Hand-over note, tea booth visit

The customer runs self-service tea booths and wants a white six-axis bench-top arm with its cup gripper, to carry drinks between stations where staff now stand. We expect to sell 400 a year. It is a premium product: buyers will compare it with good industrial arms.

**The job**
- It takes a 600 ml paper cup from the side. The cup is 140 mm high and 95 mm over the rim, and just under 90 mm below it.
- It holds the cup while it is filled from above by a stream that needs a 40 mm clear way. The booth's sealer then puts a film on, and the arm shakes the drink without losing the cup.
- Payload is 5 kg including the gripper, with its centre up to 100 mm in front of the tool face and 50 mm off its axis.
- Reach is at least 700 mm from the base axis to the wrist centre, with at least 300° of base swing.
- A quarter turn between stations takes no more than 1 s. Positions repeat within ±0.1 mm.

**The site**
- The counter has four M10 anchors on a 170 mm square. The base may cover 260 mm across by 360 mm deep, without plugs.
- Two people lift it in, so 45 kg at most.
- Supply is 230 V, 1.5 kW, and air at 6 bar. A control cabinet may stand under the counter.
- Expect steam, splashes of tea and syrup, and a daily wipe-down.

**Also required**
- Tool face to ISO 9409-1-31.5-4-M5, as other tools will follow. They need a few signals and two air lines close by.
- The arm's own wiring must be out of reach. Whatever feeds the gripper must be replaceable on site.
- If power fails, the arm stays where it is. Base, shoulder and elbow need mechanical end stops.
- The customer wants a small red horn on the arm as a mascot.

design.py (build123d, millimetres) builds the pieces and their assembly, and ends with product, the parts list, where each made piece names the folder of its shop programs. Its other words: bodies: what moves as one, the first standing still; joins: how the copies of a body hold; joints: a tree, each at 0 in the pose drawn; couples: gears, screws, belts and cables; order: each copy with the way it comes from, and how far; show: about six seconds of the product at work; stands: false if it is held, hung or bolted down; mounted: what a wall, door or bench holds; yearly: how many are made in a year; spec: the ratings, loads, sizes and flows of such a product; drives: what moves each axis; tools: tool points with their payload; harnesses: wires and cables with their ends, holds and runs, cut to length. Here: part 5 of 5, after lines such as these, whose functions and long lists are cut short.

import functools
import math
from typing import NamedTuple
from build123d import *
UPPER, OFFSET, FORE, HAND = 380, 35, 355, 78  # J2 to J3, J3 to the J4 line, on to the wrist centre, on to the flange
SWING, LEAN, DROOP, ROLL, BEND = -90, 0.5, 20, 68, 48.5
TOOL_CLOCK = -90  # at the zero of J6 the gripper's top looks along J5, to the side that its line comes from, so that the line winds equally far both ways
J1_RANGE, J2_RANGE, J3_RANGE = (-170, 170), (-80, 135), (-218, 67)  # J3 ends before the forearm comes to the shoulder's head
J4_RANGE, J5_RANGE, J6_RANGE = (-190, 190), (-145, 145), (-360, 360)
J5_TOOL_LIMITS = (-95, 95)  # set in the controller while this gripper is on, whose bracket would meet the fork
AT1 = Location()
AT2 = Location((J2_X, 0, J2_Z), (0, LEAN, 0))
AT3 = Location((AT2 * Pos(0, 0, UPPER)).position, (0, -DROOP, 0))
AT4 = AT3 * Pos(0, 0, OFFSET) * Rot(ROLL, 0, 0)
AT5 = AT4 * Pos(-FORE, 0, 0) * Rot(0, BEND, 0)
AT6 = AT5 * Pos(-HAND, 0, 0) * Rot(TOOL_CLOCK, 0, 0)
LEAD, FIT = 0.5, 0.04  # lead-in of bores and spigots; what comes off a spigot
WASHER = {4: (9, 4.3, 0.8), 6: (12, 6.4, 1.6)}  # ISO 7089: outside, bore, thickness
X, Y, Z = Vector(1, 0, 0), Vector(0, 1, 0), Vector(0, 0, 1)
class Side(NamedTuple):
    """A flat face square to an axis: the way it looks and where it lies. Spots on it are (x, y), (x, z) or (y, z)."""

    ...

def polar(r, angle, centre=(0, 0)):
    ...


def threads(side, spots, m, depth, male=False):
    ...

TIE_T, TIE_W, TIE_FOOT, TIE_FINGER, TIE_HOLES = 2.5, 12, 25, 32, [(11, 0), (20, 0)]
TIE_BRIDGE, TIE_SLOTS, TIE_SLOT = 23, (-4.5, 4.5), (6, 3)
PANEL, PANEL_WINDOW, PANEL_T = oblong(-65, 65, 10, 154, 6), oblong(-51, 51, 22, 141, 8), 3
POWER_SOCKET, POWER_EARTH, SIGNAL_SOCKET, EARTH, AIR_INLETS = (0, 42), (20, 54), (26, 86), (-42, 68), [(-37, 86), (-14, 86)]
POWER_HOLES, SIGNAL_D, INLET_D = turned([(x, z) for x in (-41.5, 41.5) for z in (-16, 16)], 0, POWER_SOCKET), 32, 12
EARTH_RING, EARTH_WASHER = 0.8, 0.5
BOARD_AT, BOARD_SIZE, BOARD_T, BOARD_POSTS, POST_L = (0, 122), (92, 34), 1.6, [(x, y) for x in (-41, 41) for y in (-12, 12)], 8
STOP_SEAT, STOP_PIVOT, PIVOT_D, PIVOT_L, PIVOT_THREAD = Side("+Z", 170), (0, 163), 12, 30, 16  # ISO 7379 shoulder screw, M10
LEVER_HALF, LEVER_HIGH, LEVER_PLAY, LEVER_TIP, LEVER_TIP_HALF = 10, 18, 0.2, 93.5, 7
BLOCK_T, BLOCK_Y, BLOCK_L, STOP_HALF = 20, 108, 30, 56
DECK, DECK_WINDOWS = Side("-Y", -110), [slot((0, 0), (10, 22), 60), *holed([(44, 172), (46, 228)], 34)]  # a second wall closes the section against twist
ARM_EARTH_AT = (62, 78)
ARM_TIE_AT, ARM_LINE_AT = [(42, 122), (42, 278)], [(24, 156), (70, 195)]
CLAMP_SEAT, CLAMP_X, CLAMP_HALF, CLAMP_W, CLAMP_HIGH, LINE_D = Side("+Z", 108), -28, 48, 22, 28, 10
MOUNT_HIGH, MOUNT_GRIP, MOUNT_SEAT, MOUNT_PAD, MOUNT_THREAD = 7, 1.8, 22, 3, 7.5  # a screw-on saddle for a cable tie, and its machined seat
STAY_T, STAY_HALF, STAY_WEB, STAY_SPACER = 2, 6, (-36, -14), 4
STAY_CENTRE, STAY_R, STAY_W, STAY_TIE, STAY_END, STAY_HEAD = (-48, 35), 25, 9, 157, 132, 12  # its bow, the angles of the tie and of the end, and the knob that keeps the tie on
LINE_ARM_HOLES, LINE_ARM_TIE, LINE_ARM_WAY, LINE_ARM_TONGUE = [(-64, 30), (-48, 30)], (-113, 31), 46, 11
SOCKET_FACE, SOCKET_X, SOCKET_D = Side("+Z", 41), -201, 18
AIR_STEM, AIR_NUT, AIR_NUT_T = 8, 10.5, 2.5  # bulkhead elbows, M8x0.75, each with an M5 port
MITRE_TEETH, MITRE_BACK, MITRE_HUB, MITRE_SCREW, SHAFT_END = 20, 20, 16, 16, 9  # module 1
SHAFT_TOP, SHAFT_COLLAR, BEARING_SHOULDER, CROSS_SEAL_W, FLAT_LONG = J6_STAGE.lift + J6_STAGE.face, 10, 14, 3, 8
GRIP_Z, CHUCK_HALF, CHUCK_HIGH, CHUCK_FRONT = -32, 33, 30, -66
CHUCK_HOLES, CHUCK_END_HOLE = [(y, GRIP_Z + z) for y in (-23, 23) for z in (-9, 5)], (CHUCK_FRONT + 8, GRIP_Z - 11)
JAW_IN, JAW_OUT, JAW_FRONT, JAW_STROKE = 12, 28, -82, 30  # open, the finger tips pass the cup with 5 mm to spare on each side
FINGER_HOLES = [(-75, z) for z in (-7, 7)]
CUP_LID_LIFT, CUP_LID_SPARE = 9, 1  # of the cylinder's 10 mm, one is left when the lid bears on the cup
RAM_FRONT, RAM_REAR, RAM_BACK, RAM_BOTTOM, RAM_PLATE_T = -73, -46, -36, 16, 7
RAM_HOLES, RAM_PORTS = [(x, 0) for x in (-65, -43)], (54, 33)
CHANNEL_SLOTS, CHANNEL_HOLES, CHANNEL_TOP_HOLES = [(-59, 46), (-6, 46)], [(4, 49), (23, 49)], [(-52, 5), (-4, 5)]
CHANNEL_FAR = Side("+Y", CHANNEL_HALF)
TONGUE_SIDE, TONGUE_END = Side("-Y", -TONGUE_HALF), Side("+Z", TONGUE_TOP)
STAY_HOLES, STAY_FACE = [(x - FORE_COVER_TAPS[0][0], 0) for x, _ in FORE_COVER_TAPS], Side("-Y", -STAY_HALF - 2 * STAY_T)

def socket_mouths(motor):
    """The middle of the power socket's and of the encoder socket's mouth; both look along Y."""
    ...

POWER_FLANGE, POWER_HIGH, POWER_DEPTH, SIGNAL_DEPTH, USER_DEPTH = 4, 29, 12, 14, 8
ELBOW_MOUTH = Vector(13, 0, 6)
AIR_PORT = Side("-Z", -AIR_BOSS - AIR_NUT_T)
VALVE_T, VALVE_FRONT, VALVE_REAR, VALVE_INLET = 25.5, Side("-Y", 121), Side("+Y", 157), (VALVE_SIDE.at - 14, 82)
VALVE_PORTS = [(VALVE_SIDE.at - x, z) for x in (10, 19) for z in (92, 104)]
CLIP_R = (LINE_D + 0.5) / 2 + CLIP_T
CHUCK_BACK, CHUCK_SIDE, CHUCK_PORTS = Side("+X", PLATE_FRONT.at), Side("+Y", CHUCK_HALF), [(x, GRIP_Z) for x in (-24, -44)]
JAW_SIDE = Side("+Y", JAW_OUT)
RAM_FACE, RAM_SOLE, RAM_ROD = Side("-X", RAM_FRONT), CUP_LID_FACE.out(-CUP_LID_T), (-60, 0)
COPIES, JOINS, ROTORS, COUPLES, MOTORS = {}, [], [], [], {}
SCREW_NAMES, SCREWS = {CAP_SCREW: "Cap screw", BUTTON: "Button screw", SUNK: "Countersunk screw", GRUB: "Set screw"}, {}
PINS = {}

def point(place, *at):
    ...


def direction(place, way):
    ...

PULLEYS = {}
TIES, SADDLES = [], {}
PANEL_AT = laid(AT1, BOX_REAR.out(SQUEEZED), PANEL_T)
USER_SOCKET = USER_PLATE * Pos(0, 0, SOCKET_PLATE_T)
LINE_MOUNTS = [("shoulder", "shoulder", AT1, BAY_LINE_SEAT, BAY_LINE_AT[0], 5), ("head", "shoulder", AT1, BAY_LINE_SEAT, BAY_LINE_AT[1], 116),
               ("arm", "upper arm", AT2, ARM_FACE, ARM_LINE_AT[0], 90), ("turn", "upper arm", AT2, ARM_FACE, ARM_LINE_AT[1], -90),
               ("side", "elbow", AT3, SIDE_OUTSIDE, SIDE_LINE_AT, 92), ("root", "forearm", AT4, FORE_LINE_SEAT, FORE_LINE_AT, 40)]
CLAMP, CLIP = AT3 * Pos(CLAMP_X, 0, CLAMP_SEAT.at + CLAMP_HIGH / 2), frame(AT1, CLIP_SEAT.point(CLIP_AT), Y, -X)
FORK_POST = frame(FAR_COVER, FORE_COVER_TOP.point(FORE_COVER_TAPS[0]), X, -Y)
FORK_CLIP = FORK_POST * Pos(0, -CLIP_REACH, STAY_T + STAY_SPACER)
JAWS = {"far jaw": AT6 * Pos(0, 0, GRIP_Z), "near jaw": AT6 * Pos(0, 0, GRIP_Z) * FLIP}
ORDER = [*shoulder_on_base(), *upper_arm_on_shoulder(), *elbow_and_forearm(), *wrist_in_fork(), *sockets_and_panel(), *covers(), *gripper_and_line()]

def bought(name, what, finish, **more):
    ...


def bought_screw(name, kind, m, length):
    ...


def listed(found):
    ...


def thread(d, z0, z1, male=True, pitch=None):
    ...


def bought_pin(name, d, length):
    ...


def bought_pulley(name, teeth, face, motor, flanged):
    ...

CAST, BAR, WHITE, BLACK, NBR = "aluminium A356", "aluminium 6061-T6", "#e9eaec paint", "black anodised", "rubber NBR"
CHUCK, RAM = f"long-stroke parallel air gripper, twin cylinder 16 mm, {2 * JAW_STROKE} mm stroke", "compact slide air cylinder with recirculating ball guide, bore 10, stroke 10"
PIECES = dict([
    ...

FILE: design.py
    bought("Cross shaft seal", f"shaft seal {SHAFT_COLLAR}x{BEARING_SHOULDER}x{CROSS_SEAL_W} NBR", "black rubber", material=NBR),
    bought("Gear shim", "shim ring 8x10, from a set of 0.3 to 0.7 in steps of 0.05", "steel", material="steel"),
    bought("Bearing shim", "shim ring 45x48, from a set of 0.8 to 1.2 in steps of 0.05", "steel", material="steel"),
    bought("J5 input shim", "shim ring 14x16, from a set of 0.1 to 0.8 in steps of 0.05", "steel", material="steel"),
    *(bought(f"J6 {which} shim", f"shim ring {size}, from a set of 0.16 to 0.42 in steps of 0.02", "steel", material="steel") for which, size in (("inner", "40x43.5"), ("outer", "46x51"))),
    bought("Pulley spacer", "bearing spacer 8x10x3", "steel", material="steel"),
    bought("Mitre gear", "mitre gear module 1, 20 teeth, bore 8, hardened", "steel", grams=15, threads=listed(threads(Side("+X", MITRE_HUB / 2), [(0, MITRE_SCREW)], 3, 4))),
    *(bought(name, f"polyurethane buffer block 95 Shore A, {what}", "black rubber", material="polyurethane rubber")
      for name, what in (("Lever buffer", f"{BLOCK_T}x{BLOCK_L}x{LEVER_HIGH}"), ("Track buffer 32", "10x17x30"), ("Track buffer 25", "10x11x12"))),
    bought("Pivot screw", f"shoulder screw ISO 7379, {PIVOT_D} x {PIVOT_L}, M10, class 12.9", "blackened steel", material="steel", threads=thread(10, 0, -PIVOT_THREAD)),
    bought("Grease plug M8", "screw plug M8 with sealing face", "stainless steel", grams=4, threads=thread(8, 0, -8)),
    bought("Grease plug M6", "screw plug M6 with sealing face", "stainless steel", grams=2, threads=thread(6, 0, -6)),
    bought("Air port plug", "screw plug M5 with sealing face", "stainless steel", grams=1, threads=thread(5, 0, -4)),
    bought("Air elbow", "push-in elbow M5, 4 mm tube", "dark grey plastic", grams=3, threads=thread(5, 0, -4)),
    bought("Bulkhead elbow", "push-in bulkhead elbow M8x0.75, 4 mm tube, M5 port", "nickel", grams=9,
           threads=thread(AIR_STEM, 0, AIR_PORT.at, pitch=0.75) + thread(5, AIR_PORT.at, AIR_PORT.at + 5, False)),
    bought("Bulkhead nut", "slotted round nut M8x0.75 with sealing face", "nickel", grams=1, threads=thread(AIR_STEM, 0, AIR_NUT_T, False, 0.75)),
    bought("Air inlet", "push-in bulkhead union M12x1, 4 mm tube", "nickel", grams=12, threads=thread(INLET_D, 0, -SIGNAL_DEPTH, pitch=1)),
    bought("Power socket", "heavy-duty bulkhead socket size 10B, 42 poles and earth, 250 V 10 A", "grey paint", grams=160),
    bought("Signal socket", "round panel socket M32, screened, 37 poles", "nickel", grams=60, threads=thread(SIGNAL_D, 0, -SIGNAL_DEPTH, pitch=1.5)),
    bought("User socket", "round panel socket M18, 6 poles, with cap", "nickel", grams=30, threads=thread(SOCKET_D, 0, -USER_DEPTH, pitch=1)),
    bought("Panel nut M32", "panel nut M32x1.5", "nickel", grams=12, threads=thread(SIGNAL_D, 0, 5, False, 1.5)),
    bought("Panel nut M18", "panel nut M18x1", "nickel", grams=4, threads=thread(SOCKET_D, 0, 3, False, 1)),
    bought("Panel nut M12", "ISO4035 M12x1", "nickel"), bought("Earth nut", "ISO4032 M4", "zinc steel"), bought("Earth stud", "STUD M4x12", "zinc steel"),
    bought("Toothed washer", "toothed lock washer DIN 6798 A4.3", "zinc steel"), bought("Standoff", f"STANDOFF M3x{POST_L}", "zinc steel"), bought("Clinch nut", "CLINCH M4", "zinc steel"),
    *(bought(f"Washer M{m}", f"ISO7089 M{m}", "zinc steel") for m in WASHER),
    bought("Valve block", "manifold with two 5/2 solenoid valves, 24 V 1 W, and a regulator set to 2.5 bar under the lid's valve", "aluminium", grams=210),
    bought("Line clip", "rubber-lined P-clip DIN 3016, 10 mm, band 12, M4", "zinc steel", material="steel", grams=5),
    bought("Fork clip", "nylon P-clip, 10 mm, band 12, M4", "white plastic", material="PA6", grams=2),
    bought("Clip spacer", f"nylon spacer 10x4.3x{STAY_SPACER}", "white plastic", material="PA6"),
    bought("Tie mount", "screw-on cable tie saddle, M4", "white plastic", material="PA6", grams=1),
    bought("Gripper body", CHUCK, "aluminium", grams=380, threads=listed(threads(CHUCK_BACK, CHUCK_HOLES, 4, 10) + threads(CHUCK_SIDE, CHUCK_PORTS, 5, 5))),
    bought("Gripper jaw", CHUCK, "blackened steel", grams=70, threads=listed(threads(JAW_SIDE, FINGER_HOLES, 4, 9))),
    bought("Lid cylinder", RAM, "aluminium", grams=110, threads=listed(threads(RAM_FACE, [(0, z) for z in RAM_PORTS], 5, 4.2) + threads(TONGUE_SIDE, CHANNEL_SLOTS[:1], 4, 9)
                                                                       + threads(TONGUE_END, CHANNEL_TOP_HOLES[:1], 4, 8))),
    bought("Lid cylinder table", RAM, "steel", grams=35, threads=listed(threads(RAM_SOLE, RAM_HOLES, 4, 7))),
    bought("Cup", "paper cup 600 ml", "#dcdad4 paint", material="card", grams=14, prop=True),
    *(bought_pulley(name, *size) for name, size in PULLEYS.items()),
    *(bought_pin(name, *size) for name, size in PINS.items()),
    *(bought_screw(name, *size) for name, size in SCREWS.items()),
])

BODIES = {"base": []}
for piece_name, found in COPIES.items():
    for number, (body_name, _) in enumerate(found, 1):
        BODIES.setdefault(body_name, []).append(f"{piece_name}-{number}")


def axis_of(name, on, moves, place, way, ends, pose, tool_limits=None):
    return {"name": name, "type": "hinge", "on": on, "moves": moves, "at": point(place, 0, 0, 0), "axis": direction(place, way), "range": [end - pose for end in ends],
            **({"tool_limits": [end - pose for end in tool_limits]} if tool_limits else {})}


def slide_of(name, place, way, stroke):
    return {"name": name, "type": "slide", "on": "hand", "moves": name, "at": point(place, 0, 0, 0), "axis": direction(place, way), "range": [0, stroke]}


def level(j1, j2, j3):
    return {"J1": j1, "J2": j2, "J3": j3, "J4": -ROLL, "J5": DROOP + j2 + j3 - BEND, "J6": -TOOL_CLOCK}


def power_plug(name, **more):
    parts, motor, place = MOTORS[name]
    return {"on": parts[0], "by": "Micro-Fit 2x3", "at": point(place, *socket_mouths(motor)[0]), "out": direction(place, Y), "row": direction(place, Z), "keyed": f"label {name}", **more}


def encoder_plug(name):
    _, motor, place = MOTORS[name]
    return power_plug(name, by="JST GH 7", at=point(place, *socket_mouths(motor)[1]))


def motor_ends(*names):
    return {f"{name} {what}": plug(name) for name in names for what, plug in (("power", power_plug), ("encoder", encoder_plug))}


def panel_plug(on, by, spot, depth, **more):
    return {"on": on, "by": by, "at": point(PANEL_AT, *spot, depth), "out": direction(PANEL_AT, Z), "row": direction(PANEL_AT, X), **more}


def elbow_end(name, number):
    place = COPIES[name][number - 1][1]
    return {"on": f"{name}-{number}", "by": "fitting", "at": point(place, *ELBOW_MOUTH), "out": direction(place, X)}


def hose(start, end):
    return {"kind": "black PU hose 4x2.5", "d": 4, "from": start, "to": end}


def tie(k, d, along=Y, reach=TIE_BRIDGE):
    """The bundle lies against a tie bracket's finger, across it or along it."""
    copy, place = TIES[k]
    return {"tie": copy, "at": point(place, -d / 2, 0, -reach), "along": direction(place, along)}


def saddle_tie(name, d):
    copy, place = SADDLES[name]
    return {"tie": copy, "at": point(place, 0, 0, MOUNT_HIGH + d / 2 + LEAD), "along": direction(place, X)}


def bar_tie(copy, place, face, spot, angle):
    """The line lies on a strip's face, and runs at that angle."""
    return {"tie": copy, "at": point(place, *face.out(LINE_D / 2 + 1).point(spot)), "along": direction(place, face.point(polar(1, angle)) - face.point((0, 0)))}


def way(place, *spots):
    return [point(place, *spot) for spot in spots]


# Supply rails, all from the controller's cabinet, where the stop circuit cuts the six amplifiers and lets the brakes close:
#   200 V, three phases from each axis's amplifier, through the power socket: 2.8 A (J1, J2), 1.6 A (J3), 0.9 A (J4, J5), 0.6 A (J6), three times that at peak
#   earth from the power socket to the panel, the upper arm and each motor, whose frame bonds its casting through the bracket's bare seat
#   24 V 0.3 A to each brake from its own output, through the power socket
#   5 V 0.1 A and a data pair to each encoder, from and to its amplifier, through the signal socket: two loose wires, and a thin twisted pair in a screen, which has a pin of its own in every plug
#   3.6 V 60 uA to each encoder from the cell on the battery board
#   24 V 0.5 A and two inputs for the user, from the signal socket to the socket on the forearm
#   24 V 0.05 A to each valve coil from an output of its own, through the valve block's lead
#   air at 6 bar from the two inlets to the forearm's ports, and from the valve block through the outer line to the gripper; 2.5 bar from its regulator to the lid
PHASE_AMPS = {"J1": 2.8, "J2": 2.8, "J3": 1.6, "J4": 0.9, "J5": 0.9, "J6": 0.6}
LOWER_WIRES, UPPER_WIRES, LOWER_CABLES, UPPER_CABLES = [["PE", "power1.19", "arm earth.1", "AWG22 green-yellow flex PTFE 600 V", 0]], [], [], []
ENCODER_FEED, ENCODER_CORES = (("5V", "red"), ("0V", "black")), (("DATA+", "blue", 0.01), ("DATA-", "violet", 0.01), ("SCREEN", "screen", 0))


def wire(net, start, end, kind, amps, link=None):
    """A wire from the panel; past the upper arm it is two, with a pin of a plug pair between them."""
    LOWER_WIRES.append([net, start, link or end, f"{kind} flex PTFE 600 V", amps])
    if link:
        UPPER_WIRES.append([net, link, end, f"{kind} flex PTFE 600 V", amps])


def encoder_cable(name, start, end):
    """Each end is a plug and the pin before the encoder's first. The cable bears 770 degrees of twist a metre."""
    cores = [[f"{name} {net}", str(start[1] + pin), str(end[1] + pin), colour, amps] for pin, (net, colour, amps) in enumerate(ENCODER_CORES, 1 + len(ENCODER_FEED))]
    return {"kind": "1x2x0.05 screened robot cable", "d": 2.6, "from": start[0], "to": end[0], "cores": cores}


for k, (axis_name, amps) in enumerate(PHASE_AMPS.items()):
    power, first, size, beyond = f"power{k // 3 + 1}", 6 * (k % 3), "AWG22" if amps > 1 else "AWG24", k > 1
    for pin, (net, colour, load) in enumerate((("U", "red", amps), ("V", "white", amps), ("W", "black", amps), ("PE", "green-yellow", 0), ("BRAKE+", "yellow", 0.3), ("BRAKE-", "blue", 0.3)), 1):
        wire(net if net == "PE" else f"{axis_name} {net}", f"{power}.{first + pin}", f"{axis_name} power.{pin}", f"{size} {colour}", load, beyond and f"{axis_name} link.{pin}")
    encoder, link = (f"{axis_name} encoder", 0), (f"{'elbow' if k < 4 else 'wrist'} link", 7 * (k % 2))
    LOWER_CABLES.append(encoder_cable(axis_name, ("signal", 5 * k), link if beyond else encoder))
    UPPER_CABLES += [encoder_cable(axis_name, link, encoder)] * beyond
    for pin, (net, colour) in enumerate(ENCODER_FEED, 1):
        wire(f"{axis_name} {net}", f"signal.{5 * k + pin}", f"{encoder[0]}.{pin}", f"AWG28 {colour}", 0.1, beyond and f"{link[0]}.{link[1] + pin}")
    for pin, (net, colour) in enumerate((("VBAT", "orange"), ("GND", "grey")), 1):
        wire(net, f"battery.{2 * k + pin}", f"{encoder[0]}.{5 + pin}", f"AWG28 {colour}", 0.001, beyond and f"{link[0]}.{link[1] + 5 + pin}")
for pin, (net, colour) in enumerate((("24V", "brown"), ("0V", "blue"), ("IN1", "black"), ("IN2", "white")), 1):
    wire(f"USER {net}", f"signal.{30 + pin}", f"user.{pin}", f"AWG26 {colour}", 0.5, f"wrist link.{14 + pin}")

# The two harnesses meet under the upper arm's cover, in plugs that pass the guide tubes: to change a belt, the nearer one is drawn back through its tube.
LINK_Z = sum(z for _, z in ARM_TIE_AT) / 2
LINKS = {**{f"{name} link": ("Micro-Fit 2x3", x, -117, 72) for name, x in (("J3", 22), ("J4", 35), ("J5", 48), ("J6", 61))},  # plug, x, y and free length
         "elbow link": ("DF11 2x7", 32, -129, 75), "wrist link": ("DF11 2x9", 52, -129, 75), "air link1": ("fitting", 19, -128, 85), "air link2": ("fitting", 67, -128, 85)}


def link_ends(way, other):
    return {name: {"by": by, "body": "upper arm", "at": point(AT2, x, y, LINK_Z), "out": direction(AT2, Z * way), "row": direction(AT2, X), "mates": f"{other}.{name}", "keyed": f"label {name}"}
            for name, (by, x, y, _) in LINKS.items()}


def twisting(*via):
    """A run through a hollow axis: it is greased, in a loose braid, and tied only at its two ends. It keeps to the axis well past the tube, so that the twist spreads."""
    return {"via": list(via), "cover": "braid"}


LOWER_HARNESS = {
    "name": "Lower", "after": "Tie bracket-4",
    "ends": {**{f"power{k}": panel_plug("Power socket-1", "Micro-Fit 2x10", (POWER_SOCKET[0] + x, POWER_SOCKET[1]), POWER_DEPTH, keyed=f"key {k}") for k, x in ((1, 16), (2, -16))},
             "signal": panel_plug("Signal socket-1", "DF13 2x17", SIGNAL_SOCKET, SIGNAL_DEPTH), "battery": {"board": "Battery board-1", "ref": "J1"},
             **{f"inlet{k}": panel_plug(f"Air inlet-{k}", "fitting", spot, SIGNAL_DEPTH) for k, spot in enumerate(AIR_INLETS, 1)},
             **motor_ends("J1", "J2"), **link_ends(-1, "Upper"),
             "arm earth": {"on": "Toothed washer-1", "by": "ring M4", "at": point(AT2, *DECK.out(EARTH_WASHER).point(ARM_EARTH_AT)), "out": direction(AT2, -Z), "row": direction(AT2, -Y)}},
    "holds": {"panel": {"at": point(AT1, -44, 100, 55), "along": direction(AT1, -Y)}, "base": tie(0, 14), "shoulder": tie(1, 14, Z), "arm low": saddle_tie("arm low", 13)},
    "runs": [["power1", 130, "panel"], ["power2", 115, "panel"], ["signal", 150, "panel"], ["battery", 150, "panel"], ["inlet1", 115, "panel"], ["inlet2", 125, "panel"],
             ["panel", 55, "J1 power"], ["panel", 43, "J1 encoder"], ["panel", 76, *way(AT1, (-50, 62, 42)), "base"],
             twisting("base", 342, *way(AT1, (-32, 10, 26), (-12, 1, 30), (0, 0, 50), (0, 0, 80), (0, 0, 118), (0, 0, 232), (-6, -2, 254), (-26, 0, 267), (-42, 14, 268)), "shoulder"),
             ["shoulder", 58, "J2 power"], ["shoulder", 66, "J2 encoder"],
             twisting("shoulder", 395, *way(AT1, (-47, 62, 273), (-48, 82, 298), (-43, 68, 326), (-40, 36, 330), (-40, -85, 330)), *way(AT2, (6, -112, 16), (22, -122, 62)), "arm low"),
             ["arm low", 88, "arm earth"], *(["arm low", length, name] for name, (*_, length) in LINKS.items())],
    "wires": LOWER_WIRES,
    "cables": [*LOWER_CABLES, *(hose(f"inlet{k}", f"air link{k}") for k in (1, 2))],
}
# The run through J4 turns back in the elbow's cap, so that it twists along the whole length of the elbow.
# The leads of J5 and J6 are long enough for each motor to be drawn out 65 mm, where its plugs are mated and released by hand.
UPPER_HARNESS = {
    "name": "Upper", "after": "Tie bracket-4",
    "ends": {**link_ends(1, "Lower"), **motor_ends("J3", "J4", "J5", "J6"), **{f"port{k}": elbow_end("Bulkhead elbow", k) for k in (1, 2)},
             "user": {"on": "User socket-1", "by": "JST GH 4", "at": point(USER_SOCKET, 0, 0, -USER_DEPTH), "out": direction(AT4, -Z), "row": direction(AT4, Y)}},
    "holds": {"arm high": saddle_tie("arm high", 13), "elbow": tie(2, 13, Z), "forearm": tie(3, 12, reach=TIE_FINGER - 2)},
    "runs": [*([name, length, "arm high"] for name, (*_, length) in LINKS.items()),
             twisting("arm high", 370, *way(AT2, (26, -123, 330), (5, -118, 368), (0, -95, UPPER)), *way(AT3, (0, -14, 0), (-2, 46, -2), (-2, 72, 8), (12, 80, 32)), "elbow"),
             ["elbow", 120, *way(AT3, (76, 70, 40), (94, 42, 40), (97, 20, 34)), "J3 power"], ["elbow", 100, *way(AT3, (76, 74, 38), (94, 54, 35), (97, 39, 24)), "J3 encoder"],
             ["elbow", 145, *way(AT3, (68, 68, 44), (68, 44, 42), (40, 28, 38), (14, 25, 38)), "J4 power"], ["elbow", 130, *way(AT3, (70, 68, 44), (72, 46, 44), (48, 30, 42), (28, 25, 47)), "J4 encoder"],
             twisting("elbow", 376, *way(AT3, (82, 78, 44), (105, 54, 46), (106, 14, 45), (88, -10, 41), (40, -8, 38), (-22, 0, OFFSET), (-95, 0, OFFSET)), "forearm"),
             ["forearm", 90, *way(AT4, (-151, -4, -10), (-142, 8, -26), (-146, -2, -32)), "J5 power"], ["forearm", 92, *way(AT4, (-152, -4, -6), (-142, 12, -16), (-140, 22, -28), (-152, 16, -28)), "J5 encoder"],
             ["forearm", 148, *way(AT4, (-152, -20, 6), (-142, -26, 24), (-165, -26, 27), (-200, -16, 26)), "J6 power"],
             ["forearm", 148, *way(AT4, (-152, -6, 4), (-148, 10, 22), (-168, 4, 27), (-186, -22, 26), (-208, -22, 26)), "J6 encoder"], ["forearm", 124, *way(AT4, (-160, -5, 27)), "user"],
             ["forearm", 70, "port1"], ["forearm", 71, "port2"]],
    "wires": UPPER_WIRES,
    "cables": [*UPPER_CABLES, *(hose(f"air link{k}", f"port{k}") for k in (1, 2))],
}
EARTH_LEAD = {
    "name": "Earth", "after": "Battery board-1",
    "ends": {"socket": panel_plug("Power socket-1", "ferrule", POWER_EARTH, POWER_DEPTH),
             "stud": panel_plug("Earth stud-1", "ring M4", EARTH, PANEL_T + EARTH_WASHER, out=direction(PANEL_AT, X), row=direction(PANEL_AT, Z))},
    "runs": [["socket", 70, "stud"]],
    "wires": [["PE", "socket.1", "stud.1", "1.5 mm2 green-yellow", 0]],
}
# Four hoses in a spiral wrap run outside the arm, with a loop at each joint.
LINE_WAY = ["valves", 495, *way(AT1, (-116, 5, 100), (-148, -6, 160), (-160, 65, 250), (-105, 140, 305)), "shoulder", 134, *way(AT1, (48, 161, 335), (20, 167, 345)), "head",
            350, *way(AT1, (-32, 118, 432), (-5, 10, 438), (-12, -55, 445)), "arm", 120, *way(AT2, (24, -63, 200), (45, -63, 226), (68, -63, 215)), "turn",
            690, *way(AT1, (30, -55, 480), (25, 0, 440), (10, 80, 470), (-15, 120, 580)), "side",
            305, *way(AT3, (42, 115, 50), (76, 99, 100), (80, 47, 130), (34, 7, 130)), "clamp", 465, *way(AT3, (-80, 22, 140), (-85, 125, 190), (-155, 150, 130)), "root",
            170, *way(AT4, (-250, 42, -54), (-268, 66, -38), (-268, 78, -5), (-288, 76, 12)), "fork", 100, *way(AT4, (-355, 74, 15), (-384, 84, 16)), "stay",
            600, *way(AT4, (-362, 188, -19), (-401, 219, -94), (-477, 174, -107), (-503, 118, -39), (-492, 81, 48)), *way(AT6, (-90, 35, 52)), "hand"]
TOOL_HOSES = [(158, [(-128, 44, 20), (-115, 60, 20), (-50, 50, 16)]), (140, [(-127, 43, 19), (-112, 56, 17), (-65, 46, 12)]),
              (90, [(-128, 26, 21), (-120, 12, 22), (-92, 16, 32)]), (76, [(-127, 26, 19), (-116, 10, 15), (-92, 2, 14)])]

GRIPPER_LINE = {
    "name": "Gripper line",
    "ends": {**{f"valve{k}": {"on": "Valve block-1", "by": "fitting", "at": point(AT1, *VALVE_FRONT.point(spot)), "out": direction(AT1, -Y)} for k, spot in enumerate(VALVE_PORTS, 1)},
             **{f"tool{k}": elbow_end("Air elbow", k) for k in range(1, 5)}},
    "holds": {"valves": {"by": "Line clip-1", "at": point(CLIP, 0, 0, CLIP_R), "along": direction(CLIP, -X)},
              "fork": {"by": "Fork clip-1", "at": point(FORK_CLIP, 0, 0, CLIP_R), "along": direction(FORK_CLIP, -X)},
              "clamp": {"by": "Line clamp half-2", "at": point(CLAMP, 0, 0, 0), "along": direction(CLAMP, X)},
              "stay": bar_tie("Line stay-1", FORK_POST, STAY_FACE, polar(STAY_R, STAY_TIE, STAY_CENTRE), STAY_TIE - 90),
              "hand": bar_tie("Line arm-1", AT6, CHANNEL_FAR.out(STAY_T), LINE_ARM_TIE, LINE_ARM_WAY + 180),
              **{name: saddle_tie(name, LINE_D) for name, *_ in LINE_MOUNTS}},
    "runs": [*([f"valve{k}", 81 if k < 3 else 79, "valves"] for k in range(1, 5)), {"via": LINE_WAY, "cover": "grey spiral"},
             *(["hand", length, *way(AT6, *spots), f"tool{k}"] for k, (length, spots) in enumerate(TOOL_HOSES, 1))],
    "cables": [hose(f"valve{k}", f"tool{k}") for k in range(1, 5)],
}
# The valves' coils and their air come from the cabinet.
VALVE_FEED = {"coils": (VALVE_INLET[0], 112), "air": VALVE_INLET}
VALVE_LEADS = [{"name": f"Valve {name}",
                "ends": {"valve": {"on": "Valve block-1", "by": by, "at": point(AT1, *VALVE_REAR.point(VALVE_FEED[name])), "out": direction(AT1, Y)},
                         "cabinet": {"by": "open", "at": point(AT1, *VALVE_REAR.out(45).point(VALVE_FEED[name])), "out": direction(AT1, -Y)}},
                "runs": [["valve", 45, "cabinet"]], "cables": [{**cable, "from": "valve", "to": "cabinet"}]}
               for name, by, cable in (("coils", "lead", {"kind": "3x0.25 cable", "d": 4.2, "cores": [["GRIP", "1", "1", "brown", 0.05], ["LID", "2", "2", "black", 0.05], ["VALVE 0V", "3", "3", "blue", 0.1]]}),
                                       ("air", "fitting", {"kind": "black PU hose 6x4", "d": 6}))]
HARNESSES = [LOWER_HARNESS, UPPER_HARNESS, EARTH_LEAD, GRIPPER_LINE, *VALVE_LEADS]


product = {
    "name": "Six-axis tea-serving arm",
    "yearly": 400,
    "pieces": PIECES,
    "bodies": BODIES,
    "joins": JOINS,
    # The ranges are the bare arm's. The tool limits of J5 keep this gripper clear of the fork.
    "joints": [axis_of("J1", "base", "shoulder", AT1, Z, J1_RANGE, SWING), axis_of("J2", "shoulder", "upper arm", AT2, -Y, J2_RANGE, -LEAN),
               axis_of("J3", "upper arm", "elbow", AT3, -Y, J3_RANGE, DROOP + LEAN), axis_of("J4", "elbow", "forearm", AT4, X, J4_RANGE, ROLL),
               axis_of("J5", "forearm", "wrist", AT5, Y, J5_RANGE, BEND, J5_TOOL_LIMITS), axis_of("J6", "wrist", "hand", AT6, X, J6_RANGE, 0), *ROTORS,
               *(slide_of(name, place * Pos(CHUCK_FRONT, 0, 0), Y, JAW_STROKE) for name, place in JAWS.items()),
               slide_of("lid", AT6 * Pos(RAM_ROD[0], 0, RAM_BOTTOM), Z, CUP_LID_LIFT)],
    "couples": COUPLES,
    # Torque at the joint: the motor's, times belt and reducer, less a quarter for losses, and three times that at peak; J5 and J6 are held to what their reducers bear:
    # a mean of 14 and 9 N m, and a repeated peak of 30 and 23.
    # The lid's 10 mm piston gives 19.6 N at 2.5 bar, and 16 N on its rod's side.
    "drives": [*({"joint": name, "by": MOTORS[name][0], "rated": rated, "peak": peak, "speed": speed, "brake": True, **({"with": "J5"} if name == "J6" else {})}
                 for name, rated, peak, speed in (("J1", 114, 340, 300), ("J2", 114, 340, 300), ("J3", 57, 170, 300), ("J4", 18, 55, 460), ("J5", 13, 30, 450), ("J6", 7, 18, 720))),
               *({"joint": jaw, "by": ["Gripper body-1", f"Gripper jaw-{k}"], "rated": 65, "peak": 65, "speed": 100} for k, jaw in enumerate(JAWS, 1)),
               {"joint": "lid", "by": ["Lid cylinder-1", "Lid cylinder table-1"], "rated": 16, "peak": 19.6, "speed": 100}],
    "tools": [{"on": "Tool flange-1", "at": point(AT6, 0, 0, 0), "payload_kg": 5}],
    "order": ORDER,
    "harnesses": HARNESSES,
    "show": [{"move": {**level(-50, 15, 5), "lid": CUP_LID_LIFT}, "seconds": 1.4}, {"move": level(-50, 32, -8), "seconds": 0.8}, {"move": {"lid": 0}, "seconds": 0.3},
             {"move": level(35, -10, -5), "seconds": 1.3}, {"move": {"J6": -TOOL_CLOCK - 110, "J3": -15}, "seconds": 0.4}, {"move": {"J6": -TOOL_CLOCK + 40, "J3": 5}, "seconds": 0.4},
             {"move": {"J6": -TOOL_CLOCK - 110, "J3": -15}, "seconds": 0.4}, {"move": dict.fromkeys(MOTORS, 0), "seconds": 1}],
    "stands": False,
    "mounted": ["Base-1"],
    "spec": {"grams": 38500, "volts": 230, "watts": 1500, "mates": [["Tool flange-1", "PCD 31.5"], ["Base-1", "holes 170"]]},
}
